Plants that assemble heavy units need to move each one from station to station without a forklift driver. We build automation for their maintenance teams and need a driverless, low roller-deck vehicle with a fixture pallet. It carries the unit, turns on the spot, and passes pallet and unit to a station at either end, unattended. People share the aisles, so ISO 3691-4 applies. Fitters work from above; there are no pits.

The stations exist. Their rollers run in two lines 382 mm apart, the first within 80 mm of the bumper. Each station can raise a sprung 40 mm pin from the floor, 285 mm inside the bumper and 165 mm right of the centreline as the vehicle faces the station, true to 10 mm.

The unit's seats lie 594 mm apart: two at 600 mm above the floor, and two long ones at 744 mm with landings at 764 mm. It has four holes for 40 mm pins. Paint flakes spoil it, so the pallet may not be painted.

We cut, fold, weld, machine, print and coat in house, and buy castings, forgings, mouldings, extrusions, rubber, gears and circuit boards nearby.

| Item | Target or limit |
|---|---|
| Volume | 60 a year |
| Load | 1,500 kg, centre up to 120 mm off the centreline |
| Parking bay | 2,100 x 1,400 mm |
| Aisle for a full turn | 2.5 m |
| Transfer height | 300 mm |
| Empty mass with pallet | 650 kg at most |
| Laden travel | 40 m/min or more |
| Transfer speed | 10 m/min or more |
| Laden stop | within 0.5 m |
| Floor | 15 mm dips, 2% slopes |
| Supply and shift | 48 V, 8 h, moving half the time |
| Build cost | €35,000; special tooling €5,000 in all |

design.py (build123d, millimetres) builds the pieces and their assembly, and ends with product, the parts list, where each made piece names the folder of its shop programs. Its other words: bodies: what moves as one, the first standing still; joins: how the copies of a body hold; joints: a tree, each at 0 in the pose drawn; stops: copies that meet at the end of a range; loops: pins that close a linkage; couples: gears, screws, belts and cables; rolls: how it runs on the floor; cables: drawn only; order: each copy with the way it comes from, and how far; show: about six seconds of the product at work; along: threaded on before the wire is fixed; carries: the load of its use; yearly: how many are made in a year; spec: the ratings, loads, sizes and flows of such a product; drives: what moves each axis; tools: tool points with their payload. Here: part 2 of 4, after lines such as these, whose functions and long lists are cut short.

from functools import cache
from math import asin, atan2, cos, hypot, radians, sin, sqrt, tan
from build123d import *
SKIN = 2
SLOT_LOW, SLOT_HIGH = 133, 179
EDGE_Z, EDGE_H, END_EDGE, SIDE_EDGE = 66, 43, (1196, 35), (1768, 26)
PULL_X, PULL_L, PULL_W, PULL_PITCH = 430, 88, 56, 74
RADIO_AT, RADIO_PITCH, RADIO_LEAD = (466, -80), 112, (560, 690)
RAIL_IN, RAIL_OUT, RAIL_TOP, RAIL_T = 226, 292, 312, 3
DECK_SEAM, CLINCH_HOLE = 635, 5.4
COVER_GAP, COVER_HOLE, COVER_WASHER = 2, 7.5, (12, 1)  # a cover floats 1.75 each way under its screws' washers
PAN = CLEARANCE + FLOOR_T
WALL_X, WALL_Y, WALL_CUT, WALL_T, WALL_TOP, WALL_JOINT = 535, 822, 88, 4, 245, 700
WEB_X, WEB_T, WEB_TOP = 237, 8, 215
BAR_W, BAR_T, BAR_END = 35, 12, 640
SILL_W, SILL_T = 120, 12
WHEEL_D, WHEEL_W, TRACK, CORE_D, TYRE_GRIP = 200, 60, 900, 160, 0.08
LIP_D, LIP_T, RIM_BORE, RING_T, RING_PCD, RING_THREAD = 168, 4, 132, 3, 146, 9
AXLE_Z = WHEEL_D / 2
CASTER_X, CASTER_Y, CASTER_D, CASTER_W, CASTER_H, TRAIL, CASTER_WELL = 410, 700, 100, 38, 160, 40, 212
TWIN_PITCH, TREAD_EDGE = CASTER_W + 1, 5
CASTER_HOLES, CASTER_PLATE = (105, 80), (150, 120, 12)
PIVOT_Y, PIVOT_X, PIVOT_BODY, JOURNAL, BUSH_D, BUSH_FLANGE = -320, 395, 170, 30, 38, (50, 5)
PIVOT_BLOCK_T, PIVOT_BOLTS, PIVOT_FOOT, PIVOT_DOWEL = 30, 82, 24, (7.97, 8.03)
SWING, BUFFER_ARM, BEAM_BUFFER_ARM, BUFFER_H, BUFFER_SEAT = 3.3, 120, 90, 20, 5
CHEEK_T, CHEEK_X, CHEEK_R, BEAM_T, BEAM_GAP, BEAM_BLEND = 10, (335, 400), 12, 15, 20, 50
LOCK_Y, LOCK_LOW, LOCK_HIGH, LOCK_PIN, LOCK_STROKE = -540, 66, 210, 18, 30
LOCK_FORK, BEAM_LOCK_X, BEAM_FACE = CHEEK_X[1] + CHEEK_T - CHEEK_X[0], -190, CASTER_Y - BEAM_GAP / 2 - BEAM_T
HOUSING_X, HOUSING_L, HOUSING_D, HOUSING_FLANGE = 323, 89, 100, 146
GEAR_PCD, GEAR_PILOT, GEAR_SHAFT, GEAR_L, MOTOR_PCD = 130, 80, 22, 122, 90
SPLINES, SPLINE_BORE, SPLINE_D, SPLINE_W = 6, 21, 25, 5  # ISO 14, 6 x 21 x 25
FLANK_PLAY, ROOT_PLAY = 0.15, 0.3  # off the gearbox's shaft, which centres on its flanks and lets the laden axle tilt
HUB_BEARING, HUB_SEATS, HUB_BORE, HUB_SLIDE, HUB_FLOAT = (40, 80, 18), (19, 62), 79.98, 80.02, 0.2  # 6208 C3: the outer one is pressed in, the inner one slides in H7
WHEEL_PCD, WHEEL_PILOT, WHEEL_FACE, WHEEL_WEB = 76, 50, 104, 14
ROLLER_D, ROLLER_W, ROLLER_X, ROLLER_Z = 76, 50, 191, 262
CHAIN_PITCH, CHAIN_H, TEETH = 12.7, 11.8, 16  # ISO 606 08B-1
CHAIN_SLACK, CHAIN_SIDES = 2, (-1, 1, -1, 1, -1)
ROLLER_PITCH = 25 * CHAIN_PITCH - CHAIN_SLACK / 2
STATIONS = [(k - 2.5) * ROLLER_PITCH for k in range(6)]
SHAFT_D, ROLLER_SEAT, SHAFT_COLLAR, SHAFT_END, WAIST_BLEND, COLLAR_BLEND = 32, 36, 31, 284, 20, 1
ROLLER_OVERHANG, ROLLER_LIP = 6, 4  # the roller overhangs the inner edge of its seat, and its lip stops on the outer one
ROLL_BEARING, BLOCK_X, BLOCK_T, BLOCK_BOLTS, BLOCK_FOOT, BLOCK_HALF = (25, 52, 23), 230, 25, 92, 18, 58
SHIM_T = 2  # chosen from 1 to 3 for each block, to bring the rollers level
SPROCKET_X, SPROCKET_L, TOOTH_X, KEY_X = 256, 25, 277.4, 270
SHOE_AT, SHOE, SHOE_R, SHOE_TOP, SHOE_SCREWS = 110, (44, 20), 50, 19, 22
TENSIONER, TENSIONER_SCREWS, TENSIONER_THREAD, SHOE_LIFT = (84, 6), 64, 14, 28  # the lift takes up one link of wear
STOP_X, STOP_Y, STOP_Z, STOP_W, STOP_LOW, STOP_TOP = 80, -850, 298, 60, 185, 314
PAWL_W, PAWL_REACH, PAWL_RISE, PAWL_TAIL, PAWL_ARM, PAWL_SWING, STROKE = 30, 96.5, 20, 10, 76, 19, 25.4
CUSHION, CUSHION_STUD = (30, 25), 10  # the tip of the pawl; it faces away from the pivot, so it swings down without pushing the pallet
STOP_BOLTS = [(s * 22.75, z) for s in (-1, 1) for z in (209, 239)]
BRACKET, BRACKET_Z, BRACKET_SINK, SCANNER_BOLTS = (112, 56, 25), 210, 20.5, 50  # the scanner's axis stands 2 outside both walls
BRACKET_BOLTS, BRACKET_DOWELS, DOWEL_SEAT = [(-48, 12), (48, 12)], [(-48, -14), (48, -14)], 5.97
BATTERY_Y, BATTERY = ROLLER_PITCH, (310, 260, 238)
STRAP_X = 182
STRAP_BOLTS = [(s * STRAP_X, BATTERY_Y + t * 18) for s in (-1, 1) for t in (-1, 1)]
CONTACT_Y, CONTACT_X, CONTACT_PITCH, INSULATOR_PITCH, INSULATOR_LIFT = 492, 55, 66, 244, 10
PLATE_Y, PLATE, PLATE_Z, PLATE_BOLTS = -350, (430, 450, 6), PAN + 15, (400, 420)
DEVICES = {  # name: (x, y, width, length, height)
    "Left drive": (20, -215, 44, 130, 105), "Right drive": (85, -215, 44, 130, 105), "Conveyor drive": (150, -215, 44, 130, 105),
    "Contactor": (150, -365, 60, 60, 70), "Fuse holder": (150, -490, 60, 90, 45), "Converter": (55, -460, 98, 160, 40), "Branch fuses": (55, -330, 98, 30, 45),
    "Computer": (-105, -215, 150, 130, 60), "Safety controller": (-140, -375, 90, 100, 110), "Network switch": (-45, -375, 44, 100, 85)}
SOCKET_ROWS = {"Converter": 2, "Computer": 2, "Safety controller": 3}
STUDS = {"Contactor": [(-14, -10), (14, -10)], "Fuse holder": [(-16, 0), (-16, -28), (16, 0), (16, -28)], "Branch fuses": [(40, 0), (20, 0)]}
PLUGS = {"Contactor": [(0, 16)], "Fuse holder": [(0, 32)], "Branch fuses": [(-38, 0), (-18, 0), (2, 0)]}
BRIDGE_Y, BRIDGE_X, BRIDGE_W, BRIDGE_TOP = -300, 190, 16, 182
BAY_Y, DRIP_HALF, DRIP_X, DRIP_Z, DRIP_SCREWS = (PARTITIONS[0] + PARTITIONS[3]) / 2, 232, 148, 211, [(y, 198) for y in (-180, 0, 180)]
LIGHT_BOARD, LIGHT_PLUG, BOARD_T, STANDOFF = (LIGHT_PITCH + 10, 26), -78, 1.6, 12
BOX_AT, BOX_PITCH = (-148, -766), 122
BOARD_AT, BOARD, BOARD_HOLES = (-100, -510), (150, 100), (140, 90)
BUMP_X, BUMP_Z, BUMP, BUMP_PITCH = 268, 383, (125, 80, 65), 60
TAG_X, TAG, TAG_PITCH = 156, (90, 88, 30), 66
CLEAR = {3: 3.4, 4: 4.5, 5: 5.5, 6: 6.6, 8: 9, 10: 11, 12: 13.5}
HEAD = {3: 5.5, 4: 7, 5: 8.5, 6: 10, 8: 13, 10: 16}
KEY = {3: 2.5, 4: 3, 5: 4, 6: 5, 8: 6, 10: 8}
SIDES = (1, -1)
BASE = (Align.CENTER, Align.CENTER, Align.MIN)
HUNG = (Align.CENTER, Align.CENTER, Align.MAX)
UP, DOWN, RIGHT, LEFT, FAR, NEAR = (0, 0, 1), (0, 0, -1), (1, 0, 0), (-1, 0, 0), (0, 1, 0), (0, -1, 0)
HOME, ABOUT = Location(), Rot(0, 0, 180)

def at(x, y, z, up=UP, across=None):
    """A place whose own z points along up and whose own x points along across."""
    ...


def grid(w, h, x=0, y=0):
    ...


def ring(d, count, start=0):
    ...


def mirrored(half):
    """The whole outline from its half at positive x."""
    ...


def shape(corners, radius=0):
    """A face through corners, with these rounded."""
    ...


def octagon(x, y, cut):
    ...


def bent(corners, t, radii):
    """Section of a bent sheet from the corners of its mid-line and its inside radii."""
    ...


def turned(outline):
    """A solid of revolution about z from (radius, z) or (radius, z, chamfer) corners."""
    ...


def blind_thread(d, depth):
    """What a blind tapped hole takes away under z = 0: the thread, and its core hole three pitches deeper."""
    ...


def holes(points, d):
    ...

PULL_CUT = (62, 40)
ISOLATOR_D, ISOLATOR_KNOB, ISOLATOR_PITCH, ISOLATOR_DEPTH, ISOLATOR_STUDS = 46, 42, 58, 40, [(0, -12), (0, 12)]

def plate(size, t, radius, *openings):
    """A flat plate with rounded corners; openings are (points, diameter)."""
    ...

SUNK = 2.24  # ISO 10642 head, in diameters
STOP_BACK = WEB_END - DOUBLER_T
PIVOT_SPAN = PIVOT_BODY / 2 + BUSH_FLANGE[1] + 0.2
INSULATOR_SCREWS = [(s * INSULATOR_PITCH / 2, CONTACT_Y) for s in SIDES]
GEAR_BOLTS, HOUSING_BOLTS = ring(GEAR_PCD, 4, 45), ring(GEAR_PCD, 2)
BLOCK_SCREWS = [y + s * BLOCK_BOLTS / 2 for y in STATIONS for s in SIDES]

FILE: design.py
def bar(start, end):
    """The seat of the bearing blocks, on top of a web. Bars and sills are drilled from one jig once the chassis is welded."""
    with BuildPart() as part:
        with BuildSketch():
            add(shape(mirrored([(BAR_W / 2, start), (BAR_W / 2, end)])))
            add(holes([(0, y) for y in BLOCK_SCREWS if start < y < end], 8), mode=Mode.SUBTRACT)
        extrude(amount=BAR_T)
    return part.part


SHOES = [(s, y + SHOE_AT) for s, y in zip(CHAIN_SIDES, STATIONS)]
BAR_SIDE_HOLES = [(s, y + t * TENSIONER_SCREWS / 2) for s, y in SHOES for t in SIDES]


@cache
def make_long_bar():
    """It is tapped from both edges for the tensioners, and so serves on either side."""
    with BuildPart() as part:
        add(bar(STATIONS[0] - BLOCK_HALF, BAR_END))
        with Locations(*[at(s * BAR_W / 2, y, BAR_T / 2, (s, 0, 0)) for s, y in BAR_SIDE_HOLES]):
            add(blind_thread(6, TENSIONER_THREAD), mode=Mode.SUBTRACT)
    return part.part


@cache
def make_short_bar():
    return bar(STATIONS[5] - BLOCK_HALF, STATIONS[5] + BLOCK_HALF)


# Running gear
CHEEK_LOW, BEAM_LOW = (AXLE_Z - (AXLE_Z - PAN - BUFFER_H) * cos(radians(SWING)) + (arm + 15) * sin(radians(SWING)) for arm in (BUFFER_ARM, BEAM_BUFFER_ARM))
CASTER_SEAT = CASTER_H + CASTER_PLATE[2]
PIVOT_D, JOURNAL_PLAY = 40, 0.1  # pressing the bush in takes 0.03 of the play


@cache
def make_rocker_cheek():
    seat, tip = CASTER_PLATE[1] / 2 + 6 - CASTER_Y, 4 - CASTER_PLATE[1] / 2 - CASTER_Y
    with BuildPart() as part:
        with BuildSketch():
            add(shape([(-88, CHEEK_LOW), (-58, 36), (50, 36), (82, 72), (82, 135), (50, 172), (-60, 172), (PIVOT_Y, 164), (-520, 236), (-660, 236), (tip, 196),
                       (tip, CASTER_SEAT), (seat, CASTER_SEAT), (-575, 112), (-498, 100), (-462, CHEEK_LOW)], CHEEK_R))
            add(holes([(0, AXLE_Z)], HOUSING_D + 0.4) + holes([(PIVOT_Y, AXLE_Z)], PIVOT_D + 0.4) + holes([(LOCK_Y, LOCK_HIGH)], LOCK_PIN), mode=Mode.SUBTRACT)
            add(holes([(-125, 115), (-220, 114), (-410, 130)], 60), mode=Mode.SUBTRACT)
            add(holes([(y, AXLE_Z + z) for y, z in GEAR_BOLTS + HOUSING_BOLTS], 8), mode=Mode.SUBTRACT)
        extrude(amount=CHEEK_T)
    return part.part


@cache
def make_beam_cheek():
    """Each caster plate lies in a step of it, and is welded along its top and round its inner edge."""
    seat, tip = CASTER_X - CASTER_PLATE[0] / 2, CASTER_X + 55
    step, hollows = [(seat, CASTER_H), (seat, CASTER_SEAT)], [(152, 98), (294, 200), (60, 165)]
    corners = [(BEAM_BUFFER_ARM + 22, BEAM_LOW), hollows[0], (250, 116), *step, (tip, CASTER_SEAT), (tip, 196), (350, 232), (311, 232), hollows[1], (150, 186), hollows[2]]
    with BuildPart() as part:
        with BuildSketch() as outline:
            add(shape(mirrored(corners)))
            for points, radius in ((hollows, BEAM_BLEND), ([c for c in corners if c not in hollows + step], CHEEK_R)):
                fillet([v for v in outline.vertices() if any((Vector(v) - Vector(c)).length < 0.01 for c in mirrored(points))], radius)
            add(holes([(0, AXLE_Z)], PIVOT_D + 0.4), mode=Mode.SUBTRACT)
        extrude(amount=BEAM_T)
    return part.part


@cache
def make_lock_arm():
    """Two of them on the beam's pivot shaft take the rod of its lock."""
    x, z = BEAM_LOCK_X, LOCK_HIGH
    with BuildPart() as part:
        with BuildSketch():
            add(shape([(34, AXLE_Z - 34), (34, AXLE_Z + 26), (x + 10, z + 24), (x - 23, z + 24), (x - 23, z - 18), (-30, AXLE_Z - 34)], 20))
            add(holes([(0, AXLE_Z)], PIVOT_D + 0.4) + holes([(x, z)], LOCK_PIN), mode=Mode.SUBTRACT)
        extrude(amount=CHEEK_T)
    return part.part


LOCK_WASHER, LOCK_PLAY = (19, 30, 3), 1.5  # ISO 7092, size 18; a welded fork may be 1 wider than drawn, and is coated
LOCK_GRIP = LOCK_FORK + LOCK_PLAY + LOCK_WASHER[2]
CLIP, CLIP_GROOVE = (12, 23, 1.3), 1.35  # DIN 6799


@cache
def make_lock_pin():
    r, root, groove = (LOCK_PIN - 0.06) / 2, CLIP[0] / 2, -LOCK_GRIP - CLIP_GROOVE
    return turned([(0, groove - 4), (r, groove - 4, 1), (r, groove), (root, groove), (root, -LOCK_GRIP), (r, -LOCK_GRIP), (r, 0), (12, 0), (12, 4, 0.5), (0, 4)])


@cache
def make_caster_plate():
    return plate(CASTER_PLATE[:2], CASTER_PLATE[2], 10, (grid(*CASTER_HOLES), 10))


@cache
def make_pivot_shaft():
    r, body, end = (JOURNAL - JOURNAL_PLAY) / 2, PIVOT_BODY / 2, PIVOT_SPAN + PIVOT_BLOCK_T - 0.2
    return turned([(0, -end), (r, -end, 1), (r, -body), (PIVOT_D / 2, -body, 0.5), (PIVOT_D / 2, body, 0.5), (r, body), (r, end, 1), (0, end)])


def pedestal(base, foot, half, neck, top, corner):
    """The outline of a bearing block about its bore."""
    with BuildSketch() as sketch:
        add(shape(mirrored([(half, -base), (half, foot - base), (neck, foot - base), (neck, top)])))
        fillet(sketch.vertices().group_by(Axis.Y)[-1], corner)
        fillet([v for v in sketch.vertices() if abs(abs(v.X) - neck) < 0.01 and abs(v.Y + base - foot) < 0.01], 6.5)
    return sketch.sketch


PIVOT_BASE = AXLE_Z - PAN - SILL_T
PIVOT_OUTLINE = (PIVOT_BASE, PIVOT_FOOT, 55, 26, 30, 18)


def lead_in(r, z, way=1):
    """A 0.5 chamfer at the mouth of a bore."""
    return turned([(0, z), (r + 0.5, z), (r, z + way * 0.5), (0, z + way * 0.5)])


@cache
def make_pivot_block():
    with BuildPart() as part:
        extrude(pedestal(*PIVOT_OUTLINE), amount=PIVOT_BLOCK_T)
        Cylinder(BUSH_D / 2, PIVOT_BLOCK_T, align=BASE, mode=Mode.SUBTRACT)
        add(lead_in(BUSH_D / 2, 0), mode=Mode.SUBTRACT)
        with Locations(*[at(s * PIVOT_BOLTS / 2, -PIVOT_BASE, PIVOT_BLOCK_T / 2, FAR) for s in SIDES]):
            Cylinder(CLEAR[10] / 2, PIVOT_FOOT + 1, align=BASE, mode=Mode.SUBTRACT)
        with Locations(at(0, -PIVOT_BASE, PIVOT_BLOCK_T / 2, FAR)):  # one dowel sets the block's place and leaves it free to line up with the journal
            Cylinder(PIVOT_DOWEL[1] / 2, PIVOT_BASE, align=BASE, mode=Mode.SUBTRACT)
    return part.part


SEAT_GAP = (HUB_SEATS[0] + HUB_BEARING[2], HUB_SEATS[1])


@cache
def make_housing():
    r, R, slide, shoulder_z = HUB_BORE / 2, HOUSING_D / 2, HUB_SLIDE / 2, SEAT_GAP[0] + HUB_FLOAT
    with BuildPart() as part:
        add(turned([(slide, 0, 1), (HOUSING_FLANGE / 2, 0, 1), (HOUSING_FLANGE / 2, 12, 0.5), (R, 12), (R, HOUSING_L, 1), (r, HOUSING_L, 1), (r, SEAT_GAP[1]), (r - 4, SEAT_GAP[1]), (r - 4, shoulder_z), (slide, shoulder_z)]))
        extrude(holes(GEAR_BOLTS + HOUSING_BOLTS, CLEAR[8]), amount=12, mode=Mode.SUBTRACT)
    return part.part


AXLE_START, AXLE_BORE, AXLE_RELIEF, AXLE_ROOT = 9, 50, 2.5, 37.6
KEYWAY = (6, GEAR_SHAFT / 2 + 2.8)  # DIN 6885, 6 x 6


def keyway(width=KEYWAY[0], top=KEYWAY[1]):
    return shape(mirrored([(width / 2, 0), (width / 2, top)]))


def splines(width=SPLINE_W, top=SPLINE_D / 2):
    with BuildSketch() as sketch:
        with PolarLocations(top / 2, SPLINES):
            Rectangle(top, width)
    return sketch.sketch


@cache
def make_axle():
    r, nut, collar = (HUB_BEARING[0] + 0.01) / 2, HUB_SEATS[0], HUB_SEATS[1] + HUB_BEARING[2]
    pilot, end = (WHEEL_PILOT - 0.04) / 2, WHEEL_FACE + 12
    with BuildPart() as part:
        add(turned([(SPLINE_BORE / 2, AXLE_START, 0.8), (20, AXLE_START, 1.2), (20, nut), (AXLE_ROOT / 2, nut), (AXLE_ROOT / 2, nut + AXLE_RELIEF), (r, nut + AXLE_RELIEF), (r, collar), (25, collar, 1), (25, WHEEL_FACE - 12),
                    (49, WHEEL_FACE - 12, 0.5), (49, WHEEL_FACE, 0.5), (pilot, WHEEL_FACE), (pilot, end, 1), (15, end, 0.5), (15, AXLE_BORE), (SPLINE_BORE / 2, AXLE_BORE)]))
        with BuildSketch(Plane.XY.offset(AXLE_START)):
            add(splines())
        extrude(amount=AXLE_BORE - AXLE_START, mode=Mode.SUBTRACT)
        with BuildSketch(Plane.XY.offset(WHEEL_FACE)):
            add(holes(ring(WHEEL_PCD, 6), 10))
        extrude(amount=-12, mode=Mode.SUBTRACT)
    return part.part


@cache
def make_spacer():
    length = SEAT_GAP[1] - SEAT_GAP[0]
    return turned([(20.1, 0, 0.5), (24.5, 0, 0.3), (24.5, length, 0.3), (20.1, length, 0.5)])


RIM = (TRACK / 2 - HOUSING_X - WHEEL_W / 2, TRACK / 2 - HOUSING_X + WHEEL_W / 2)
RING_SCREWS = ring(RING_PCD, 6)


@cache
def make_tyre_ring():
    with BuildPart() as part:
        with BuildSketch():
            Circle(LIP_D / 2)
            Circle(RIM_BORE / 2, mode=Mode.SUBTRACT)
            add(holes(RING_SCREWS, CLEAR[5]), mode=Mode.SUBTRACT)
        extrude(amount=RING_T)
    return part.part


@cache
def make_wheel_core():
    """The tyre is pressed on as far as the lip, and the ring keeps it there."""
    R, r, rim, web, lip = (CORE_D + TYRE_GRIP) / 2, WHEEL_PILOT / 2, RIM_BORE / 2, WHEEL_FACE + WHEEL_WEB, RIM[0] - LIP_T
    with BuildPart() as part:
        add(turned([(r, WHEEL_FACE, 1), (rim, WHEEL_FACE), (rim, lip, 1), (LIP_D / 2, lip, 1), (LIP_D / 2, RIM[0], 0.5), (R, RIM[0]), (R, RIM[1], 1), (rim, RIM[1], 1), (rim, web), (r, web, 0.5)]))
        with Locations(*[(x, y, RIM[1]) for x, y in RING_SCREWS]):
            add(blind_thread(5, RING_THREAD), mode=Mode.SUBTRACT)
        with BuildSketch(Plane.XY.offset(WHEEL_FACE)):
            add(holes(ring(WHEEL_PCD, 6), CLEAR[10]))
        extrude(amount=WHEEL_WEB, mode=Mode.SUBTRACT)
    return part.part


# Conveyor
@cache
def make_roller():
    r, R, lip, depth = ROLLER_SEAT / 2, ROLLER_D / 2, SHAFT_COLLAR / 2 + COLLAR_BLEND, ROLLER_W - ROLLER_LIP
    return turned([(r, 0, 0.5), (R, 0, 2), (R, ROLLER_W, 2), (lip, ROLLER_W, 0.5), (lip, depth), (r, depth)])


KEY_L, KEY_SEAT = 25, GEAR_SHAFT / 2 - 3.5
SEAT_R, SEAT_IN, SEAT_OUT = (ROLLER_SEAT + 0.06) / 2, ROLLER_X - ROLLER_W / 2 + ROLLER_OVERHANG, ROLLER_X + ROLLER_W / 2 - ROLLER_LIP
WAIST_END = SEAT_IN - sqrt(WAIST_BLEND ** 2 - (WAIST_BLEND + SHAFT_D / 2 - SEAT_R) ** 2)
ROLL_JOURNAL, CENTRE_DEPTH = ROLL_BEARING[0] + 0.015, 3  # ground to m5 between centres


@cache
def make_roller_shaft():
    collar, journal, end = SHAFT_COLLAR / 2, ROLL_JOURNAL / 2, (GEAR_SHAFT - 0.02) / 2
    with BuildPart() as part:
        add(turned([(0, 0), (SEAT_R, 0), (SEAT_R, SEAT_OUT, 0.5), (collar, SEAT_OUT), (collar, BLOCK_X, 0.5), (journal, BLOCK_X), (journal, SPROCKET_X, 0.5), (end, SPROCKET_X), (end, SHAFT_END, 0.7),
                    (CENTRE_DEPTH * tan(radians(30)), SHAFT_END), (0, SHAFT_END - CENTRE_DEPTH)]))
        fillet(part.edges().filter_by(GeomType.CIRCLE).filter_by_position(Axis.Z, SEAT_OUT - 0.1, SEAT_OUT + 0.1).sort_by(SortBy.RADIUS)[0], COLLAR_BLEND)
        mirror(about=Plane.XY)
        with BuildSketch(Plane.XZ):
            with Locations((SHAFT_D / 2 + WAIST_BLEND, 0)):
                SlotCenterToCenter(2 * WAIST_END, 2 * WAIST_BLEND, rotation=90)
        revolve(axis=Axis.Z, mode=Mode.SUBTRACT)
        with BuildSketch(Plane.XZ.offset(-KEY_SEAT)):
            with Locations((0, KEY_X), (0, -KEY_X)):
                SlotOverall(KEY_L, KEYWAY[0], rotation=90)
        extrude(amount=-5, mode=Mode.SUBTRACT)
    return part.part


BLOCK_BASE, BLOCK_TOP = ROLLER_Z - WEB_TOP - BAR_T - SHIM_T, RAIL_TOP - RAIL_T - ROLLER_Z
BLOCK_SEAT, BLOCK_BORE, BLOCK_THREAD, BLOCK_CHAMFER = 51.98, 46, 10, 2  # 22205 in N7; the chamfer clears the rail's bend
BLOCK_OUTLINE = (BLOCK_BASE, BLOCK_FOOT, BLOCK_HALF, 32, BLOCK_TOP, 10)


@cache
def make_bearing_block():
    with BuildPart() as part:
        extrude(pedestal(*BLOCK_OUTLINE), amount=BLOCK_T)
        Cylinder(BLOCK_SEAT / 2, ROLL_BEARING[2], align=BASE, mode=Mode.SUBTRACT)
        Cylinder(BLOCK_BORE / 2, BLOCK_T, align=BASE, mode=Mode.SUBTRACT)
        add(lead_in(BLOCK_SEAT / 2, 0), mode=Mode.SUBTRACT)
        with BuildSketch(Plane.YZ):
            add(shape([(BLOCK_TOP - BLOCK_CHAMFER, 0), (BLOCK_TOP, 0), (BLOCK_TOP, BLOCK_CHAMFER)]))
        extrude(amount=BLOCK_HALF, both=True, mode=Mode.SUBTRACT)
        with Locations(*[at(s * BLOCK_BOLTS / 2, -BLOCK_BASE, BLOCK_T / 2, FAR) for s in SIDES]):
            Cylinder(CLEAR[8] / 2, BLOCK_FOOT + 1, align=BASE, mode=Mode.SUBTRACT)
        with Locations(at(0, BLOCK_TOP, BLOCK_T / 2, FAR)):
            add(blind_thread(5, BLOCK_THREAD), mode=Mode.SUBTRACT)
    return part.part


@cache
def make_shim():
    return plate((BLOCK_T, 2 * BLOCK_HALF), SHIM_T, 2, ([(0, s * BLOCK_BOLTS / 2) for s in SIDES], CLEAR[8]))


SHOE_HOLES = [(s * SHOE_SCREWS / 2, 0) for s in SIDES]


@cache
def make_tensioner():
    """It slides up the edge of a bar, and two screws clamp it there."""
    with BuildPart() as part:
        with BuildSketch():
            with Locations((0, -SHOE_LIFT / 2)):
                RectangleRounded(TENSIONER[0], SHOE_LIFT + 20, 4)
                with GridLocations(TENSIONER_SCREWS, 0, 2, 1):
                    SlotCenterToCenter(SHOE_LIFT, CLEAR[6], rotation=90, mode=Mode.SUBTRACT)
            add(holes(SHOE_HOLES, 6), mode=Mode.SUBTRACT)
        extrude(amount=TENSIONER[1])
    return part.part


@cache
def make_shoe():
    """It lifts the lower run of a chain."""
    with BuildPart() as part:
        with BuildSketch() as outline:
            with Locations((0, SHOE_TOP - SHOE_R)):
                Circle(SHOE_R)
            with Locations((0, SHOE_TOP - 10)):
                Rectangle(SHOE[0], 42, mode=Mode.INTERSECT)
            fillet(outline.vertices().filter_by(lambda v: abs(v.X) > 1), 3)
        extrude(amount=SHOE[1])
        with Locations(*[(x, y, SHOE[1]) for x, y in SHOE_HOLES]):
            CounterSinkHole(CLEAR[6] / 2, SUNK * 3, counter_sink_angle=90)
    return part.part


HEEL = -WALL_Y - STOP_Y
STOP_FORK, STOP_DEPTH, STOP_LEG, STOP_BORE, PIN_WAY = PAWL_W + 1, 52, 50, 11.97, 8
# A flag ends the pawl's tail and moves 1.8 a degree. One sensor faces its back, and loses it within 1 degree of up; its thread sets that point.
# The flag's front edge reaches the middle of the other at 17.5 degrees; the cushion is under the pallet from 16.
FLAG_FRONT, FLAG_BACK, FLAG_END, FLAG_SEEN, DOWN_AT = 18, HEEL - 2, -111, -104, 17.5
DOWN_SENSOR = tuple(Vector(FLAG_FRONT, FLAG_SEEN).rotate(Axis.Z, -DOWN_AT))[:2]
TAIL_U = PAWL_ARM * tan(radians(PAWL_SWING / 2))


def stop_outline():
    top, low = STOP_TOP - STOP_Z, STOP_LOW - STOP_Z
    with BuildSketch() as sketch:
        add(shape([(HEEL, low), (HEEL, top), (-24, top), (-30, top - 6), (-30, -30), (HEEL - STOP_LEG, -44), (HEEL - STOP_LEG, low)]))
        fillet([v for v in sketch.vertices() if abs(v.Y + 44) < 0.01], 9.5)
    return sketch.sketch


@cache
def make_stop_block():
    """A fork round the pawl; x is along the vehicle, y is up."""
    with BuildPart() as part:
        extrude(stop_outline(), amount=STOP_W / 2, both=True)
        with Locations((HEEL, 0, 0)):
            Box(STOP_DEPTH, 300, STOP_FORK, align=(Align.MAX, Align.CENTER, Align.CENTER), mode=Mode.SUBTRACT)
        Cylinder(STOP_BORE / 2, STOP_W, mode=Mode.SUBTRACT)
        with Locations((TAIL_U, -PAWL_ARM)):  # the actuator's pin goes in through here
            Cylinder(PIN_WAY / 2, STOP_W, mode=Mode.SUBTRACT)
        with Locations(*[at(HEEL, z - STOP_Z, x, RIGHT) for x, z in STOP_BOLTS]):
            Cylinder(CLEAR[8] / 2, STOP_LEG, align=HUNG, mode=Mode.SUBTRACT)
        extrude(holes([DOWN_SENSOR], 8), amount=-STOP_W / 2, mode=Mode.SUBTRACT)
    return part.part


PAWL_STEP, PAWL_BORE, PAWL_SLOT, NOSE_THREAD = -56, 12.03, (11, 6.2), CUSHION_STUD + 2
NOSE = Rot(0, 0, PAWL_RISE) * at(PAWL_REACH - CUSHION[1], 0, 0, RIGHT)


def pawl_outline():
    nose = [tuple((NOSE * Pos(s * CUSHION[0] / 2, 0)).position)[:2] for s in (-1, 1)]
    front = TAIL_U - 9
    hollows = [(front, -66), (FLAG_FRONT, -95), (FLAG_BACK, -64), (HEEL, -1)]
    corners = [*nose, (-4, 13.5), (-15, 2), (-13, -20), hollows[0], (front, -84), hollows[1], (FLAG_FRONT, FLAG_END), (FLAG_BACK, FLAG_END), hollows[2], (HEEL, -58), hollows[3]]
    with BuildSketch() as sketch:
        add(shape(corners))
        for points, radius in ((hollows, 8.5), ([c for c in corners if c not in hollows], 3)):
            fillet([v for v in sketch.vertices() if any((Vector(v) - Vector(c)).length < 0.01 for c in points)], radius)
    return sketch.sketch


@cache
def make_pawl():
    """Its heel bears on the end wall; the actuator's pin runs in the slot of its tail."""
    with BuildPart() as part:
        with BuildSketch():
            add(pawl_outline())
            Circle(PAWL_BORE / 2, mode=Mode.SUBTRACT)
            with Locations((TAIL_U, -PAWL_ARM)):
                SlotOverall(*PAWL_SLOT, rotation=90, mode=Mode.SUBTRACT)
        extrude(amount=PAWL_W / 2, both=True)
        with Locations(*[(0, PAWL_STEP, s * (PAWL_TAIL + PAWL_W) / 2) for s in SIDES]):
            Box(100, 100, PAWL_W, align=(Align.CENTER, Align.MAX, Align.CENTER), mode=Mode.SUBTRACT)
        with Locations(NOSE):
            add(blind_thread(8, NOSE_THREAD), mode=Mode.SUBTRACT)
    return part.part


# Mounts for the electrics
@cache
def make_scanner_bracket():
    with BuildPart() as part:
        add(plate(BRACKET[:2], BRACKET[2], 5, (BRACKET_BOLTS, CLEAR[4]), (BRACKET_DOWELS, DOWEL_SEAT)))
        with Locations(*[at(s * SCANNER_BOLTS / 2, 0, 0, DOWN) for s in SIDES]):
            CounterBoreHole(CLEAR[5] / 2, 5, BRACKET_SINK)
    return part.part


@cache
def make_tray():
    y = BATTERY[1] / 2 + 3.5
    with BuildPart() as part:
        with BuildSketch(Plane.YZ):
            add(bent([(-y, 30), (-y, 1), (y, 1), (y, 30)], SKIN, 2))
        extrude(amount=STRAP_X + 14, both=True)
        extrude(holes([(x, b - BATTERY_Y) for x, b in STRAP_BOLTS], CLEAR[4]), amount=SKIN, mode=Mode.SUBTRACT)
    return part.part


@cache
def make_strap():
    x = BATTERY[0] / 2 + 1.5
    with BuildPart() as part:
        with BuildSketch(Plane.XZ):
            add(bent(mirrored([(STRAP_X + 14, 1), (x, 1), (x, BATTERY[2] + 1)]), SKIN, 2))
        extrude(amount=30, both=True)
        extrude(holes([(a, y - BATTERY_Y) for a, y in STRAP_BOLTS], CLEAR[4]), amount=SKIN, mode=Mode.SUBTRACT)
    return part.part


# The contacts lie 1 above the underside of the floor; the charging station lifts its sprung brushes to them
# Each lead's lug lies on the copper itself, in a window of the insulator, under a conical spring washer
CONTACT, INSULATOR, LUG_WINDOW = (90, 30, 12), (270, 56, 10), (39, 18)
CONTACT_SCREWS = [(s * CONTACT_X + t * CONTACT_PITCH / 2, 0) for s in SIDES for t in SIDES]


@cache
def make_contact():
    with BuildPart() as part:
        Box(*CONTACT, align=HUNG)
        extrude(holes([(k * CONTACT_PITCH / 2, 0) for k in (-1, 0, 1)], 6), amount=-CONTACT[2], mode=Mode.SUBTRACT)
    return part.part


@cache
def make_insulator():
    with BuildPart() as part:
        add(plate(INSULATOR[:2], INSULATOR[2], 5, (CONTACT_SCREWS, CLEAR[6]), ([(x, 0) for x, _ in INSULATOR_SCREWS], CLEAR[4])))
        with BuildSketch():
            with GridLocations(2 * CONTACT_X, 0, 2, 1):
                RectangleRounded(*LUG_WINDOW, 4)
        extrude(amount=INSULATOR[2], mode=Mode.SUBTRACT)
    return part.part


EAR = 8
DEVICE_SCREWS = [(x, y + s * (length / 2 + EAR)) for x, y, _, length, _ in DEVICES.values() for s in SIDES]
BRIDGE_SCREWS = [(s * (BRIDGE_X + 14), BRIDGE_Y) for s in SIDES]
BOARD_POSTS = grid(*BOARD_HOLES, *BOARD_AT)

PLATE_TOP = PLATE_Z + PLATE[2]


@cache
def make_electrical_plate():
    local = lambda points: [(x, y - PLATE_Y) for x, y in points]
    return plate(PLATE[:2], PLATE[2], 8, (grid(*PLATE_BOLTS), CLEAR[4]), (local(DEVICE_SCREWS + BRIDGE_SCREWS), 4), (local(BOARD_POSTS), 4.2))


@cache
def make_tie_bridge():
    """The leads that cross the electrical plate are tied down on it."""
    with BuildPart() as part:
        with BuildSketch(Plane.XZ):
            add(bent(mirrored([(BRIDGE_X + 23, 1), (BRIDGE_X, 1), (BRIDGE_X, BRIDGE_TOP - PLATE_TOP - 1)]), SKIN, 2))
        extrude(amount=BRIDGE_W / 2, both=True)
        extrude(holes([(x, 0) for x, _ in BRIDGE_SCREWS], CLEAR[4]), amount=SKIN, mode=Mode.SUBTRACT)
    return part.part


@cache
def make_drip_tray():
    """It roofs the electrics and the cable lane under the deck's roller slots."""
    with BuildPart() as part:
        with BuildSketch(Plane.XZ):
            add(bent([(WEB_X - 1, DRIP_Z - 21), (WEB_X - 1, DRIP_Z), (DRIP_X, DRIP_Z), (DRIP_X, DRIP_Z + 13)], SKIN, 2))
        extrude(amount=DRIP_HALF, both=True)
        with BuildSketch(Plane.YZ.offset(WEB_X)):
            add(holes(DRIP_SCREWS, CLEAR[4]))
        extrude(amount=-SKIN, mode=Mode.SUBTRACT)
    return part.part


@cache
def make_io_board():
    return plate(BOARD, BOARD_T, 3, (grid(*BOARD_HOLES), 3.2))


# Bought parts
def socket(part_top, key, depth):
    with BuildPart() as part:
        with BuildSketch(Plane.XY.offset(part_top)):
            RegularPolygon(key / 2, 6, major_radius=False)
        extrude(amount=-depth)
    return part.part


def screw(d, length, head, key, depth):
    with BuildPart() as part:
        add(turned([(0, -length), (d / 2, -length, min(0.6, 0.12 * d)), *head, (0, head[-1][1])]))
        add(socket(head[-1][1], key, depth), mode=Mode.SUBTRACT)
    return part.part


@cache
def make_cap_screw(d, length):
    return screw(d, length, [(d / 2, 0), (HEAD[d] / 2, 0), (HEAD[d] / 2, d, 0.08 * d)], KEY[d], 0.55 * d)


@cache
def make_button_screw(d, length):
    r, h = {3: 2.85, 4: 3.8, 5: 4.75, 6: 5.25}[d], 0.55 * d
    return screw(d, length, [(d / 2, 0), (r, 0), (r, 0.15 * h), (0.9 * r, 0.4 * h), (0.42 * r, h)], KEY[d - 1] if d > 3 else 2, 0.6 * h)


@cache
def make_cover_screw():
    r, t = COVER_WASHER[0] / 2, COVER_WASHER[1]
    return screw(4, 10 - t, [(2, 0), (r, 0), (r, t), (3.8, t), (3.4, t + 0.9), (1.6, t + 2.2)], KEY[3], 1.3)


@cache
def make_sunk_screw(d, length):
    return screw(d, length, [(d / 2, -(SUNK - 1) * d / 2), (SUNK * d / 2, 0)], KEY[d - 1] if d > 3 else 2, 0.35 * d)


@cache
def make_set_screw():
    return screw(6, SET_SCREW_L, [(3, 0)], 3, 3.9)


@cache
def make_dowel(d, length):
    return turned([(0, 0), (d / 2, 0, d / 10), (d / 2, length, d / 10), (0, length)])


def tube(bore, outside, length, start=0):
    return turned([(bore / 2, start), (outside / 2, start), (outside / 2, start + length), (bore / 2, start + length)])


WASHER = {4: (4.3, 9, 0.8), 6: (6.4, 12, 1.6), 8: (8.4, 16, 1.6)}
LOCK_NUT = {4: (7, 3.2, 5), 8: (13, 6.8, 9.2)}


@cache
def make_washer(d):
    return tube(*WASHER[d])


LUG_T, LUG_BARREL, SPRING_WASHER = 2, (-13, 0, 24), (6.4, 14, 1.5)  # DIN 6796, pressed flat


@cache
def make_cable_lug():
    """A ring lug whose barrel stands upright."""
    x, _, top = LUG_BARREL
    with BuildPart() as part:
        with BuildSketch():
            with Locations((x / 2 + 1, 0)):
                SlotOverall(12 - x, 14)
            Circle(3.2, mode=Mode.SUBTRACT)
        extrude(amount=LUG_T)
        with Locations((x, 0)):
            Cylinder(4, top, align=BASE)
    return part.part


@cache
def make_insulator_spacer():
    return tube(4.3, 10, INSULATOR_LIFT)


@cache
def make_clip():
    with BuildPart() as part:
        add(tube(*CLIP))
        Box(CLIP[1], 0.85 * CLIP[0], 10, align=(Align.MIN, Align.CENTER, Align.CENTER), mode=Mode.SUBTRACT)
    return part.part


@cache
def make_bush():
    r, R, (flange, t) = JOURNAL / 2, (BUSH_D + 0.05) / 2, BUSH_FLANGE
    return turned([(r, -t, 0.7), (flange / 2, -t, 0.3), (flange / 2, 0), (R, 0), (R, PIVOT_BLOCK_T, 0.7), (r, PIVOT_BLOCK_T, 0.3)])


@cache
def make_clinch_nut():
    return turned([(2, -0.9), (CLINCH_HOLE / 2, -0.9), (CLINCH_HOLE / 2, 0), (3.95, 0), (3.95, 2), (2, 2)])


@cache
def make_standoff(length):
    return tube(3, 4.2, length)


@cache
def make_nut(d, flats, h):
    with BuildPart() as part:
        with BuildSketch():
            RegularPolygon(flats / 2, 6, major_radius=False)
            Circle(d / 2, mode=Mode.SUBTRACT)
        extrude(amount=h)
    return part.part


@cache
def make_lock_nut(d):
    flats, hexagon, h = LOCK_NUT[d]
    with BuildPart() as part:
        add(make_nut(d, flats, hexagon))
        add(turned([(d / 2, hexagon), (0.47 * flats, hexagon), (0.4 * flats, h), (d / 2, h)]))
    return part.part


@cache
def make_edge_rail(length, screws, lead):
    with BuildPart() as part:
        with BuildSketch(Plane.YZ):
            add(shape([(-20, 0), (20, 0), (20, 10), (18, 10), (18, 4), (-18, 4), (-18, 10), (-20, 10)]))
        extrude(amount=length / 2 - 4, both=True)
        extrude(holes([(x, 0) for x in screws], 4) + holes([(lead, 0)], 10), amount=4, mode=Mode.SUBTRACT)
    return part.part


@cache
def make_edge(length, depth, nose):
    h = EDGE_H / 2
    with BuildPart() as part:
        with BuildSketch(Plane.YZ) as section:
            add(shape([(-18, 5), (18, 5), (18, 10), (h, 10), (h, depth), (-h, depth), (-h, 10), (-18, 10)]))
            fillet(section.vertices().group_by(Axis.Y)[-1], depth / 2 - 1)
        extrude(amount=length / 2, both=True)
        with BuildSketch(Plane.XZ) as plan:
            with Locations((0, depth / 2 + 0.5)):
                Rectangle(length - 2, depth + 1)
            fillet(plan.vertices().group_by(Axis.Y)[-1], nose)
        extrude(amount=EDGE_H, both=True, mode=Mode.INTERSECT)
    return part.part


@cache
def make_pull():
    w, h = PULL_CUT
    with BuildPart() as part:
        with BuildSketch():
            RectangleRounded(PULL_L, PULL_W, 6)
        extrude(amount=3)
        chamfer(part.edges().group_by(Axis.Z)[-1], 1)
        with BuildSketch():
            RectangleRounded(w - 1, h - 1, 4)
        extrude(amount=-9)
        with BuildSketch(Plane.XY.offset(3)):
            RectangleRounded(w - 5, h - 5, 3)
        extrude(amount=-10, mode=Mode.SUBTRACT)
        with Locations(*[(s * PULL_PITCH / 2, 0, 3) for s in SIDES]):
            CounterSinkHole(CLEAR[4] / 2, SUNK * 2, counter_sink_angle=90)
    return part.part


@cache
def make_stop_button():
    return turned([(0, -30), (10, -30), (10, -12), (11, -12), (11, 0), (14.5, 0), (14.5, 4), (11, 4), (11, 7), (18, 7), (18, 12), (15, 15), (8, 17), (0, 17.5)])


@cache
def make_small_head():
    """Reset button or photocell in a 12 mm hole."""
    return turned([(0, -18), (5, -18), (5, -16), (6, -16), (6, 0), (8, 0), (8, 2, 0.8), (0, 2)])


SENSOR_L, DOCK_SENSOR_L, SENSOR_GAP, STUD_H = 35, 60, 1, 16


@cache
def make_sensor(d, length):
    return turned([(0, 0), (d / 2, 0, 0.5), (d / 2, length, 0.5), (0, length)])


@cache
def make_cushion():
    r, h = CUSHION[0] / 2, CUSHION[1]
    with BuildPart() as part:
        add(turned([(0, -CUSHION_STUD), (4, -CUSHION_STUD, 0.6), (4, 0), (r, 0), (r, h), (0, h)]))
        fillet(part.edges().group_by(Axis.Z)[-1], 3)
    return part.part


@cache
def make_service_socket():
    return turned([(0, -30), (10, -30), (10, -12), (11, -12), (11, 0), (15, 0), (15, 6, 1), (0, 6)])


def stud():
    """An M6 terminal with its washer and nut, which clamp a ring lug."""
    with BuildPart() as part:
        add(turned([(0, 0), (6.5, 0), (6.5, 6), (3, 6), (3, STUD_H, 0.6), (0, STUD_H)]))
        with BuildSketch(Plane.XY.offset(6)):
            RegularPolygon(5, 6, major_radius=False)
        extrude(amount=5)
    return part.part


@cache
def make_isolator():
    with BuildPart() as part:
        add(plate((70, 70), 5, 6, ([(s * ISOLATOR_PITCH / 2, 0) for s in SIDES], CLEAR[4])))
        add(turned([(0, -ISOLATOR_DEPTH), (ISOLATOR_D / 2, -ISOLATOR_DEPTH, 1), (ISOLATOR_D / 2, 5), (ISOLATOR_KNOB / 2, 5), (ISOLATOR_KNOB / 2, 16, 1), (0, 16)]))
        with Locations((0, 0, 16)):
            Box(10, 38, 14, align=BASE)
        with Locations(*[at(x, y, -ISOLATOR_DEPTH, DOWN) for x, y in ISOLATOR_STUDS]):
            add(stud())
    return part.part


@cache
def make_radio():
    with BuildPart() as part:
        with BuildSketch():
            RectangleRounded(72, 130, 10)
        extrude(amount=25)
        fillet(part.edges().group_by(Axis.Z)[-1], 4)
        with Locations(*[(0, s * RADIO_PITCH / 2, 25) for s in SIDES]):
            CounterBoreHole(CLEAR[4] / 2, 4.5, 19)
        with Locations(at(-18, 65, 12, FAR)):
            Cylinder(7, 16, align=BASE)
    return part.part


@cache
def make_panel():
    with BuildPart() as part:
        add(plate((108, 166), 5, 5, ([(0, 76), (0, -76)], CLEAR[4])))
        Box(90, 130, 26, align=HUNG)
        with Locations((0, 0, 5)):
            Box(70, 110, 1, mode=Mode.SUBTRACT)
    return part.part


@cache
def make_pallet_buffer():
    with BuildPart() as part:
        with BuildSketch():
            RectangleRounded(*BUMP[:2], 16)
        extrude(amount=BUMP[2])
        fillet(part.edges().group_by(Axis.Z)[-1], 14)
        with Locations(*[(s * BUMP_PITCH / 2, 0, BUMP[2]) for s in SIDES]):
            CounterBoreHole(CLEAR[8] / 2, 9, BUMP[2] - 14)
    return part.part


@cache
def make_tag():
    with BuildPart() as part:
        with BuildSketch():
            RectangleRounded(*TAG[:2], 6)
        extrude(amount=TAG[2])
        fillet(part.edges().group_by(Axis.Z)[-1], 3)
        with Locations(*[(0, s * TAG_PITCH / 2, TAG[2]) for s in SIDES]):
            CounterBoreHole(CLEAR[4] / 2, 4.5, TAG[2] - 10)
    return part.part


@cache
def make_grommet(hole, t):
    r = hole / 2
    bore, lip = (r - 4, r + 3) if hole > 20 else (r - 2.8, r + 1.2)
    return turned([(bore, -2), (lip, -2), (lip, 0), (r, 0), (r, t), (lip, t), (lip, t + 2), (bore, t + 2)])


@cache
def make_buffer():
    return turned([(CLEAR[4] / 2, 0), (15, 0), (15, BUFFER_H), (5, BUFFER_H), (5, BUFFER_SEAT), (CLEAR[4] / 2, BUFFER_SEAT)])


@cache
def make_bobbin():
    return turned([(0, -6), (2, -6), (2, 0), (7.5, 0), (7.5, PLATE_Z - PAN), (2, PLATE_Z - PAN), (2, PLATE_Z - PAN - 7), (0, PLATE_Z - PAN - 7)])


def raceway(bore, outside, width, play=0):
    r = (bore + 0.32 * (outside - bore)) / 2 + play
    return [(r, width / 2 - 4), (r - 2, width / 2), (r, width / 2 + 4)]


@cache
def make_inner_ring(bore, outside, width):
    race = raceway(bore, outside, width)
    return turned([(bore / 2, 0), (race[0][0], 0), *race, (race[0][0], width), (bore / 2, width)])


@cache
def make_outer_ring(bore, outside, width):
    race, R = raceway(bore, outside, width, 0.05), outside / 2
    return turned([(race[0][0], 0.3), (R - 4, 0.3), (R - 4, 0), (R, 0, 0.3), (R, width, 0.3), (R - 4, width), (R - 4, width - 0.3), (race[0][0], width - 0.3), *reversed(race)])


@cache
def make_seal():
    return turned([(25, 1), (28, 1), (28, 6), (37, 6), (37, 0), (40, 0, 0.5), (40, 8), (26, 8), (25, 3)])


@cache
def make_locknut():
    with BuildPart() as part:
        add(turned([(20, 0), (29, 0), (29, 7), (25, 9), (20, 9)]))
        with PolarLocations(29, 4):
            Box(5, 6, 20, mode=Mode.SUBTRACT)
    return part.part


@cache
def make_tyre():
    return turned([(CORE_D / 2, RIM[0]), (WHEEL_D / 2, RIM[0], 3), (WHEEL_D / 2, RIM[1], 3), (CORE_D / 2, RIM[1])])


@cache
def make_gearbox():
    with BuildPart() as part:
        add(turned([(0, -100), (45, -100), (45, 0), (GEAR_PILOT / 2 - 0.02, 0), (GEAR_PILOT / 2 - 0.02, 8, 0.5), (0, 8)]))
        with Locations((0, 0, -12)):
            add(plate((110, 110), 12, 8, (GEAR_BOLTS, CLEAR[8])))
        with Locations((0, 0, -GEAR_L)):
            add(plate((80, 80), GEAR_L - 100, 5, (ring(MOTOR_PCD, 4, 45), 6)))
        add(turned([(0, -GEAR_L), (35, -GEAR_L), (35, 4 - GEAR_L), (16.05, 4 - GEAR_L), (16.05, -80), (31, -80), (31, -19.9), (17.55, -19.9), (17.55, 8), (0, 8)]), mode=Mode.SUBTRACT)
    return part.part


def output_shaft(d):
    return turned([(0, -60), (30, -60), (30, -20), (17.5, -20), (17.5, 8), (d / 2 - 0.01, 8), (d / 2 - 0.01, 48, 1), (0, 48)])


@cache
def make_splined_output():
    with BuildPart() as part:
        add(output_shaft(SPLINE_BORE - ROOT_PLAY))
        with BuildSketch(Plane.XY.offset(8)):
            add(splines(SPLINE_W - FLANK_PLAY, SPLINE_D / 2 - 0.2))
        extrude(amount=39)
    return part.part


@cache
def make_gear_output():
    with BuildPart() as part:
        add(output_shaft(GEAR_SHAFT))
        with BuildSketch(Plane.XY.offset(14)):
            add(keyway(KEYWAY[0] - 0.02, KEYWAY[1] - 0.3))
        extrude(amount=31)
    return part.part


@cache
def make_gear_input():
    with BuildPart() as part:
        add(turned([(9.5, 4 - GEAR_L, 0.5), (16, 4 - GEAR_L), (16, -79.9), (20, -79.9), (20, -74), (7, -74), (7, -60.5), (0, -60.5), (0, -85), (9.5, -85)]))
        with BuildSketch(Plane.XY.offset(4 - GEAR_L)):
            add(keyway(6, 12.3))
        extrude(amount=32, mode=Mode.SUBTRACT)
    return part.part


MOTOR_L, BRAKE_L, ENCODER_L, PLUG_H = 115, 35, 22, 54


def plug(z):
    """A keyed round socket on top of a motor."""
    with BuildPart() as part:
        with Locations(at(0, 30, z, FAR)):
            Cylinder(9, PLUG_H - 30, align=BASE)
        with Locations((0, PLUG_H - 5, z + 9)):
            Box(3, 10, 3)
    return part.part


@cache
def make_motor():
    with BuildPart() as part:
        extrude(octagon(40, 40, 25), amount=-MOTOR_L)
        with Locations((0, 0, -10)):
            add(plate((80, 80), 10, 5, (ring(MOTOR_PCD, 4, 45), CLEAR[6])))
        Cylinder(34.98, 3, align=BASE)
        add(plug(-90))
        add(turned([(0, 3), (10.05, 3), (10.05, -19.9), (23, -19.9), (23, -95.1), (10.05, -95.1), (10.05, -MOTOR_L), (0, -MOTOR_L)]), mode=Mode.SUBTRACT)
    return part.part


@cache
def make_brake():
    with BuildPart() as part:
        add(tube(20.1, 76, BRAKE_L, -MOTOR_L - BRAKE_L))
        add(plug(-MOTOR_L - BRAKE_L / 2))
    return part.part


@cache
def make_encoder():
    end = -MOTOR_L - BRAKE_L - ENCODER_L
    with BuildPart() as part:
        add(turned([(0, end), (35, end, 2), (35, end + ENCODER_L), (10.05, end + ENCODER_L), (10.05, end + 8), (0, end + 8)]))
        add(plug(end + ENCODER_L / 2))
    return part.part


@cache
def make_rotor():
    end = -MOTOR_L - BRAKE_L - 12
    with BuildPart() as part:
        add(turned([(0, end), (10, end), (10, -95), (22.5, -95), (22.5, -20), (10, -20), (10, 3), (9.49, 3), (9.49, 35, 0.8), (0, 35)]))
        with BuildSketch(Plane.XY.offset(7)):
            add(keyway(5.98, 12))
        extrude(amount=25)
    return part.part


GEARMOTOR_PLUGS = (-200, -232, -258)


@cache
def make_gearmotor():
    with BuildPart() as part:
        add(make_gearbox())
        with BuildSketch(Plane.XY.offset(-100)):
            add(octagon(39, 39, 10))
        extrude(amount=-115)
        add(turned([(0, -270), (35, -270, 2), (35, -248), (38, -248), (38, -215), (0, -215)]))
        for z in GEARMOTOR_PLUGS:
            add(plug(z))
    return part.part


RACE_Z = CASTER_H - 17
TWINS = [at(s * TWIN_PITCH / 2, TRAIL, CASTER_D / 2, RIGHT) for s in SIDES]


@cache
def make_caster_top():
    with BuildPart() as part:
        with Locations((0, 0, CASTER_H - 8)):
            add(plate((135, 110), 8, 10, (grid(*CASTER_HOLES), CLEAR[10])))
        add(turned([(0, RACE_Z - 16), (16, RACE_Z - 16), (16, RACE_Z - 12.1), (10, RACE_Z - 12.1), (10, RACE_Z + 0.1), (44, RACE_Z + 0.1), (44, CASTER_H - 8), (0, CASTER_H - 8)]))
    return part.part


@cache
def make_caster_fork():
    axle, gap = CASTER_D / 2, TWIN_PITCH + CASTER_W + 1
    with BuildPart() as part:
        with BuildSketch(Plane.YZ):
            add(shape([(-26, RACE_Z), (-26, RACE_Z - 12), (TRAIL - 18, axle - 14), (TRAIL + 18, axle - 14), (TRAIL + 18, axle + 25), (26, RACE_Z)], 3))
        extrude(amount=gap / 2 + 5, both=True)
        with Locations((0, 0, RACE_Z - 12)):
            Box(gap, 300, 400, align=HUNG, mode=Mode.SUBTRACT)
            Cylinder(44, 12, align=BASE)
            Cylinder(10.05, 12, align=BASE, mode=Mode.SUBTRACT)
        with Locations(at(0, TRAIL, axle, RIGHT)):
            Cylinder(13, gap)
        with Locations(*TWINS):
            add(tube(20, 30, CASTER_W + 0.4, -CASTER_W / 2 - 0.2), mode=Mode.SUBTRACT)
    return part.part


@cache
def make_caster_wheel():
    w = CASTER_W / 2
    half = [(10.05, w), (24, w), (24, w - 8), (34, w - 8), (34, w), (CASTER_D / 2, w)]
    with BuildPart() as part:
        add(turned(half + [(r, -z) for r, z in reversed(half)]))
        fillet(part.edges().filter_by(GeomType.CIRCLE).group_by(SortBy.RADIUS)[-1], TREAD_EDGE)
    return part.part


LOCK_L, LOCK_W, LOCK_PLUG = LOCK_HIGH - LOCK_LOW, CHEEK_X[1] - CHEEK_X[0] - CHEEK_T - 2, (0, 52, 30)
PISTON = (51, 75)
VALVE, VALVE_AT = (30, 44, 50), (0, 43, 44)
RESERVOIR_D, RESERVOIR_Y = 32, 78  # sprung, it takes the oil that the rod and heat displace


@cache
def make_lock_case():
    """A cylinder full of oil; the valve on its side joins both ends to a reservoir, or shuts both and holds the piston where it stands."""
    low, high = PISTON[0] - LOCK_STROKE / 2, PISTON[1] + LOCK_STROKE / 2
    with BuildPart() as part:
        with BuildSketch(Plane.YZ):
            Circle(18)
            Rectangle(30, 24, align=(Align.CENTER, Align.MIN))
            Circle(LOCK_PIN / 2, mode=Mode.SUBTRACT)
        extrude(amount=LOCK_W / 2, both=True)
        add(turned([(0, 22), (25, 22, 1), (25, high + 14, 1), (10.05, high + 14), (10.05, high), (20.05, high), (20.05, low), (0, low)]))
        with Locations(VALVE_AT):
            Box(*VALVE, align=BASE)
        with Locations((0, RESERVOIR_Y, VALVE_AT[2])):
            Cylinder(RESERVOIR_D / 2, VALVE[2], align=BASE)
        with Locations(LOCK_PLUG):
            Cylinder(7, 14, align=BASE)
    return part.part


@cache
def make_lock_rod():
    with BuildPart() as part:
        add(turned([(0, PISTON[0]), (20, PISTON[0]), (20, PISTON[1]), (10, PISTON[1]), (10, LOCK_L - 12), (0, LOCK_L - 12)]))
        with BuildSketch(Plane.YZ):
            with Locations((0, LOCK_L)):
                Circle(18)
                Circle(LOCK_PIN / 2, mode=Mode.SUBTRACT)
        extrude(amount=LOCK_W / 2, both=True)
    return part.part


SPROCKET_R, SPROCKET_TIP = CHAIN_PITCH / 2 / sin(radians(180 / TEETH)), 35
SPROCKET_HUB, SET_SCREW_Z, SET_SCREW_L = 50, 8, 10


@cache
def make_sprocket():
    with BuildPart() as part:
        Cylinder(SPROCKET_HUB / 2, SPROCKET_L, align=BASE)
        with BuildSketch(Plane.XY.offset(TOOTH_X - SPROCKET_X)):
            Circle(SPROCKET_TIP)
            with PolarLocations(SPROCKET_R + 2, TEETH):
                SlotOverall(12.6, 8.6, mode=Mode.SUBTRACT)
        extrude(amount=3.6, both=True)
        with BuildSketch():
            Circle(GEAR_SHAFT / 2)
            add(keyway())
        extrude(amount=30, mode=Mode.SUBTRACT)
        with Locations(at(0, 12, SET_SCREW_Z, FAR)):
            Cylinder(3, 14, align=BASE, mode=Mode.SUBTRACT)
    return part.part


def chain_line(span, shoe, r):
    """The face inside a chain's line that runs at radius r round both sprockets; shoe is the centre of the arc that lifts its lower run."""
    with BuildSketch() as sketch:
        if shoe:
            apart, lower = SPROCKET_R + CHAIN_H / 2 + SHOE_R, []
            for s in SIDES:
                dx, dy = span / 2 - s * shoe[0], shoe[1]
                slope = atan2(dy, dx) + asin(apart / hypot(dx, dy))
                normal = Vector(s * sin(slope), cos(slope))
                lower.append((Vector(s * span / 2, 0) - normal * r, Vector(*shoe) + normal * (apart - r)))
            (a, b), (d, c) = lower
            with BuildLine():
                Line((-span / 2, r), (span / 2, r))
                ThreePointArc((span / 2, r), (span / 2 + r, 0), a)
                Line(a, b)
                ThreePointArc(b, (shoe[0], shoe[1] + apart - r), c)
                Line(c, d)
                ThreePointArc(d, (-span / 2 - r, 0), (-span / 2, r))
            make_face()
        else:
            SlotCenterToCenter(span, 2 * r)
    return sketch.sketch


TENSIONER_Z = WEB_TOP + BAR_T / 2
SHOE_CENTRE = (SHOE_AT - ROLLER_PITCH / 2, TENSIONER_Z + SHOE_TOP - SHOE_R - ROLLER_Z)


@cache
def make_chain(span, shoe=None):
    with BuildPart() as part:
        with BuildSketch():
            add(chain_line(span, shoe, SPROCKET_R + CHAIN_H / 2))
            add(chain_line(span, shoe, SPROCKET_R - CHAIN_H / 2), mode=Mode.SUBTRACT)
        extrude(amount=8.5, both=True)
        with BuildSketch():
            add(chain_line(span, shoe, SPROCKET_TIP))
        extrude(amount=3.9, both=True, mode=Mode.SUBTRACT)
    return part.part


@cache
def make_key():
    with BuildPart() as part:
        with BuildSketch():
            SlotOverall(KEY_L, KEYWAY[0])
        extrude(amount=6)
    return part.part


RAM_L, RAM_PIN = 125, STOP_BACK + STOP_Y + TAIL_U


@cache
def make_ram():
    with BuildPart() as part:
        add(turned([(0, -RAM_L - 12), (6, -RAM_L - 12), (6, -RAM_L), (15, -RAM_L, 1), (15, 0), (6.05, 0), (6.05, -73), (0, -73)]))
        with Locations((0, 0, -6)):
            add(plate((58, 30), 6, 4, ([(22, 0), (-22, 0)], CLEAR[5]), ([(0, 0)], 20)))
    return part.part


@cache
def make_ram_rod():
    pin = -RAM_PIN
    with BuildPart() as part:
        add(turned([(0, -70), (6, -70), (6, pin - 23), (0, pin - 23)]))
        with Locations((0, 0, pin - 24)):
            Box(20, 14, 31, align=BASE)
        with Locations((0, 0, pin - 19)):
            Box(PAWL_TAIL + 0.8, 20, 40, align=BASE, mode=Mode.SUBTRACT)
        with Locations(at(0, 0, pin, RIGHT)):
            Cylinder(3, 30, mode=Mode.SUBTRACT)
    return part.part


SCANNER_BODY = (SLOT_HIGH + 2 - BRACKET_Z, 26)
SCANNER_ELBOW, SOCKET_THREAD, M12_PLUG = at(48, 0, 30, (1, 0, -1), FAR), (10, 19), (15, 45)  # the swivel socket is turned along the end wall; IEC 61076-2-101, M12 x 1


@cache
def make_scanner():
    """Its back is z = 0 and y is up; the window hangs in the slot."""
    low, high = SCANNER_BODY
    with BuildPart() as part:
        with BuildSketch(Plane.XZ.offset(-low)) as plan:
            with Locations((0, 40)):
                Rectangle(80, 80)
            fillet(plan.vertices().group_by(Axis.Y)[-1], 32)
        extrude(amount=low - high)
        with Locations(at(0, low, 40, NEAR)):
            add(turned([(0, 0), (37, 0), (32, 36), (32, 41, 2), (0, 41)]))
        with Locations(*[at(s * SCANNER_BOLTS / 2, 0, 0) for s in SIDES]):
            Cylinder(2.5, 10, align=BASE, mode=Mode.SUBTRACT)
        with Locations(at(40, 0, 30, RIGHT)):
            Cylinder(7, 8, align=BASE)
        with Locations(SCANNER_ELBOW):
            Box(16, 15, 2 * SOCKET_THREAD[0])
            Cylinder(6, SOCKET_THREAD[1], align=BASE)
    return part.part


PLUG_THREAD = SOCKET_THREAD[1] - SOCKET_THREAD[0]


@cache
def make_scanner_plug():
    r, length = M12_PLUG[0] / 2, M12_PLUG[1]
    return turned([(6, 0), (r, 0, 0.5), (r, length - 12), (4.5, length), (0, length), (0, PLUG_THREAD + 2), (6, PLUG_THREAD + 2)])


@cache
def make_sounder():
    with BuildPart() as part:
        add(plate((54, 16), 3, 4, ([(21, 0), (-21, 0)], CLEAR[4])))
        add(turned([(0, 0), (15, 0), (15, 28, 1), (3, 28), (3, 24), (0, 24)]))
    return part.part


# The four top corners of the pack are sunk: two for its power plugs, one for its data plug and one for its fuses
RECESS, HANDLE, HANDLE_Y, HANDLE_BAR = (80, 94, 40), (100, 56), 82, 12
RECESS_X, RECESS_Y, RECESS_Z = BATTERY[0] / 2 - RECESS[0], 80, BATTERY[2] - RECESS[2]
PACK_PLUGS = {"Battery plug": (-RECESS_Y, 46, 21, 64), "Charge plug": (RECESS_Y, 36, 16, 48)}  # name: (y, width, thickness, length)
PACK_FUSES = {"Main fuse": (60, 27, 70), "Charge fuse": (104, 20, 62)}  # name: (y, thread, depth)
PLUG_DEPTH, FUSE_THREAD, DATA_PLUG = 20, 12, (RECESS_X + 10, -RECESS_Y, RECESS_Z + RECESS[2] / 2)


def pack_socket(name):
    return at(-RECESS_X, PACK_PLUGS[name][0], RECESS_Z + RECESS[2] / 2, LEFT, NEAR)


def fuse_well(name):
    return Pos(RECESS_X + RECESS[0] / 2, PACK_FUSES[name][0], RECESS_Z)


@cache
def make_pack_plug(name, play=0):
    """Two shrouded poles; a cut corner keys it, and a ridge latches it."""
    _, width, t, length = PACK_PLUGS[name]
    with BuildPart() as part:
        with BuildSketch(Plane.XY.offset(-PLUG_DEPTH)) as section:
            Rectangle(width + play, t + play)
            chamfer(section.vertices().sort_by(Axis((0, 0, 0), (1, 1, 0)))[-1], 5)
        extrude(amount=length)
        with Locations((0, 0, -PLUG_DEPTH / 2)):
            Box(12 + play, t + 1 + play, 2 + play)
    return part.part


@cache
def make_pack_fuse(name):
    """A cartridge fuse in its touch-proof screw carrier, between the cells and a socket's plus pole."""
    _, d, depth = PACK_FUSES[name]
    return turned([(0, -depth), (d / 2 - 2, -depth), (d / 2 - 2, -FUSE_THREAD), (d / 2, -FUSE_THREAD), (d / 2, 0), (d / 2 + 3, 0), (d / 2 + 3, 24, 2), (0, 24)])


@cache
def make_battery():
    with BuildPart() as part:
        Box(*BATTERY, align=BASE)
        fillet(part.edges().filter_by(Axis.Y).group_by(Axis.Z)[-1], 4)
        with Locations((0, 0, RECESS_Z)):
            with GridLocations(BATTERY[0] - RECESS[0], BATTERY[1] - RECESS[1], 2, 2):
                Box(*RECESS, align=BASE, mode=Mode.SUBTRACT)
            with GridLocations(0, 2 * HANDLE_Y, 1, 2):
                Box(*HANDLE, RECESS[2], align=BASE, mode=Mode.SUBTRACT)
        with Locations(*[at(0, s * HANDLE_Y, BATTERY[2] - 8, RIGHT) for s in SIDES]):  # each bar takes a hand or a hoist's hook
            Cylinder(HANDLE_BAR / 2, HANDLE[0])
        with Locations(DATA_PLUG):
            Box(20, 38, 18)
        for name in PACK_PLUGS:
            add(pack_socket(name) * make_pack_plug(name, 0.1), mode=Mode.SUBTRACT)
        for name in PACK_FUSES:
            add(fuse_well(name) * make_pack_fuse(name), mode=Mode.SUBTRACT)
    return part.part


def ports(length, count=4):
    return [(k - (count - 1) / 2) * length / count for k in range(count)]


PORT_H = 8


def sockets(points, z):
    """Keyed sockets that stand on a face at z."""
    with BuildPart() as part:
        with Locations(*[(x, y, z) for x, y in points]):
            Box(16, 11, PORT_H, align=BASE)
        with Locations(*[(x + 8, y, z) for x, y in points]):
            Box(3, 3, PORT_H, align=BASE)
    return part.part


def device_ports(name):
    width, length, _ = DEVICES[name][2:]
    return [(x, y) for x in ports(width, SOCKET_ROWS.get(name, 1)) for y in ports(length, max(2, round(length / 17)))]


def ears(width, length):
    return plate((width, length + 4 * EAR - 4), 3, 3, ([(0, s * (length / 2 + EAR)) for s in SIDES], CLEAR[4]))


@cache
def make_device(name):
    width, length, height = DEVICES[name][2:]
    with BuildPart() as part:
        add(ears(width, length))
        Box(width, length, height, align=BASE)
        if length > 110:
            with Locations(*[(s * width / 2, 0, z) for s in SIDES for z in range(12, height - 6, 10)]):
                Box(8, length, 4, mode=Mode.SUBTRACT)
        add(sockets(device_ports(name), height))
    return part.part


@cache
def make_power_unit(name, corner):
    """Contactor or fuse block, with a stud for each 16 mm2 core."""
    width, length, height = DEVICES[name][2:]
    with BuildPart() as part:
        add(ears(width, length))
        add(plate((width - 1, length), height, corner))
        add(sockets(PLUGS[name], height))
        with Locations(*[(x, y, height) for x, y in STUDS[name]]):
            add(stud())
    return part.part


BOX_H, BOX_PORTS = 30, [(x, y) for x in (23, 0, -23) for y in ports(BOX_PITCH - 14, 6)]


@cache
def make_junction_box():
    with BuildPart() as part:
        add(plate((40, BOX_PITCH + 14), 4, 4, ([(0, s * BOX_PITCH / 2) for s in SIDES], CLEAR[4])))
        Box(70, BOX_PITCH - 14, BOX_H, align=BASE)
        add(sockets(BOX_PORTS, BOX_H))
    return part.part


# Where each copy stands; the right side and the near end come first
def twice(*places):
    """These places, and the same turned to the other end."""
    return [turn * p for turn in (HOME, ABOUT) for p in places]


def flat(points, z, up=UP):
    return [at(x, y, z, up) for x, y in points]
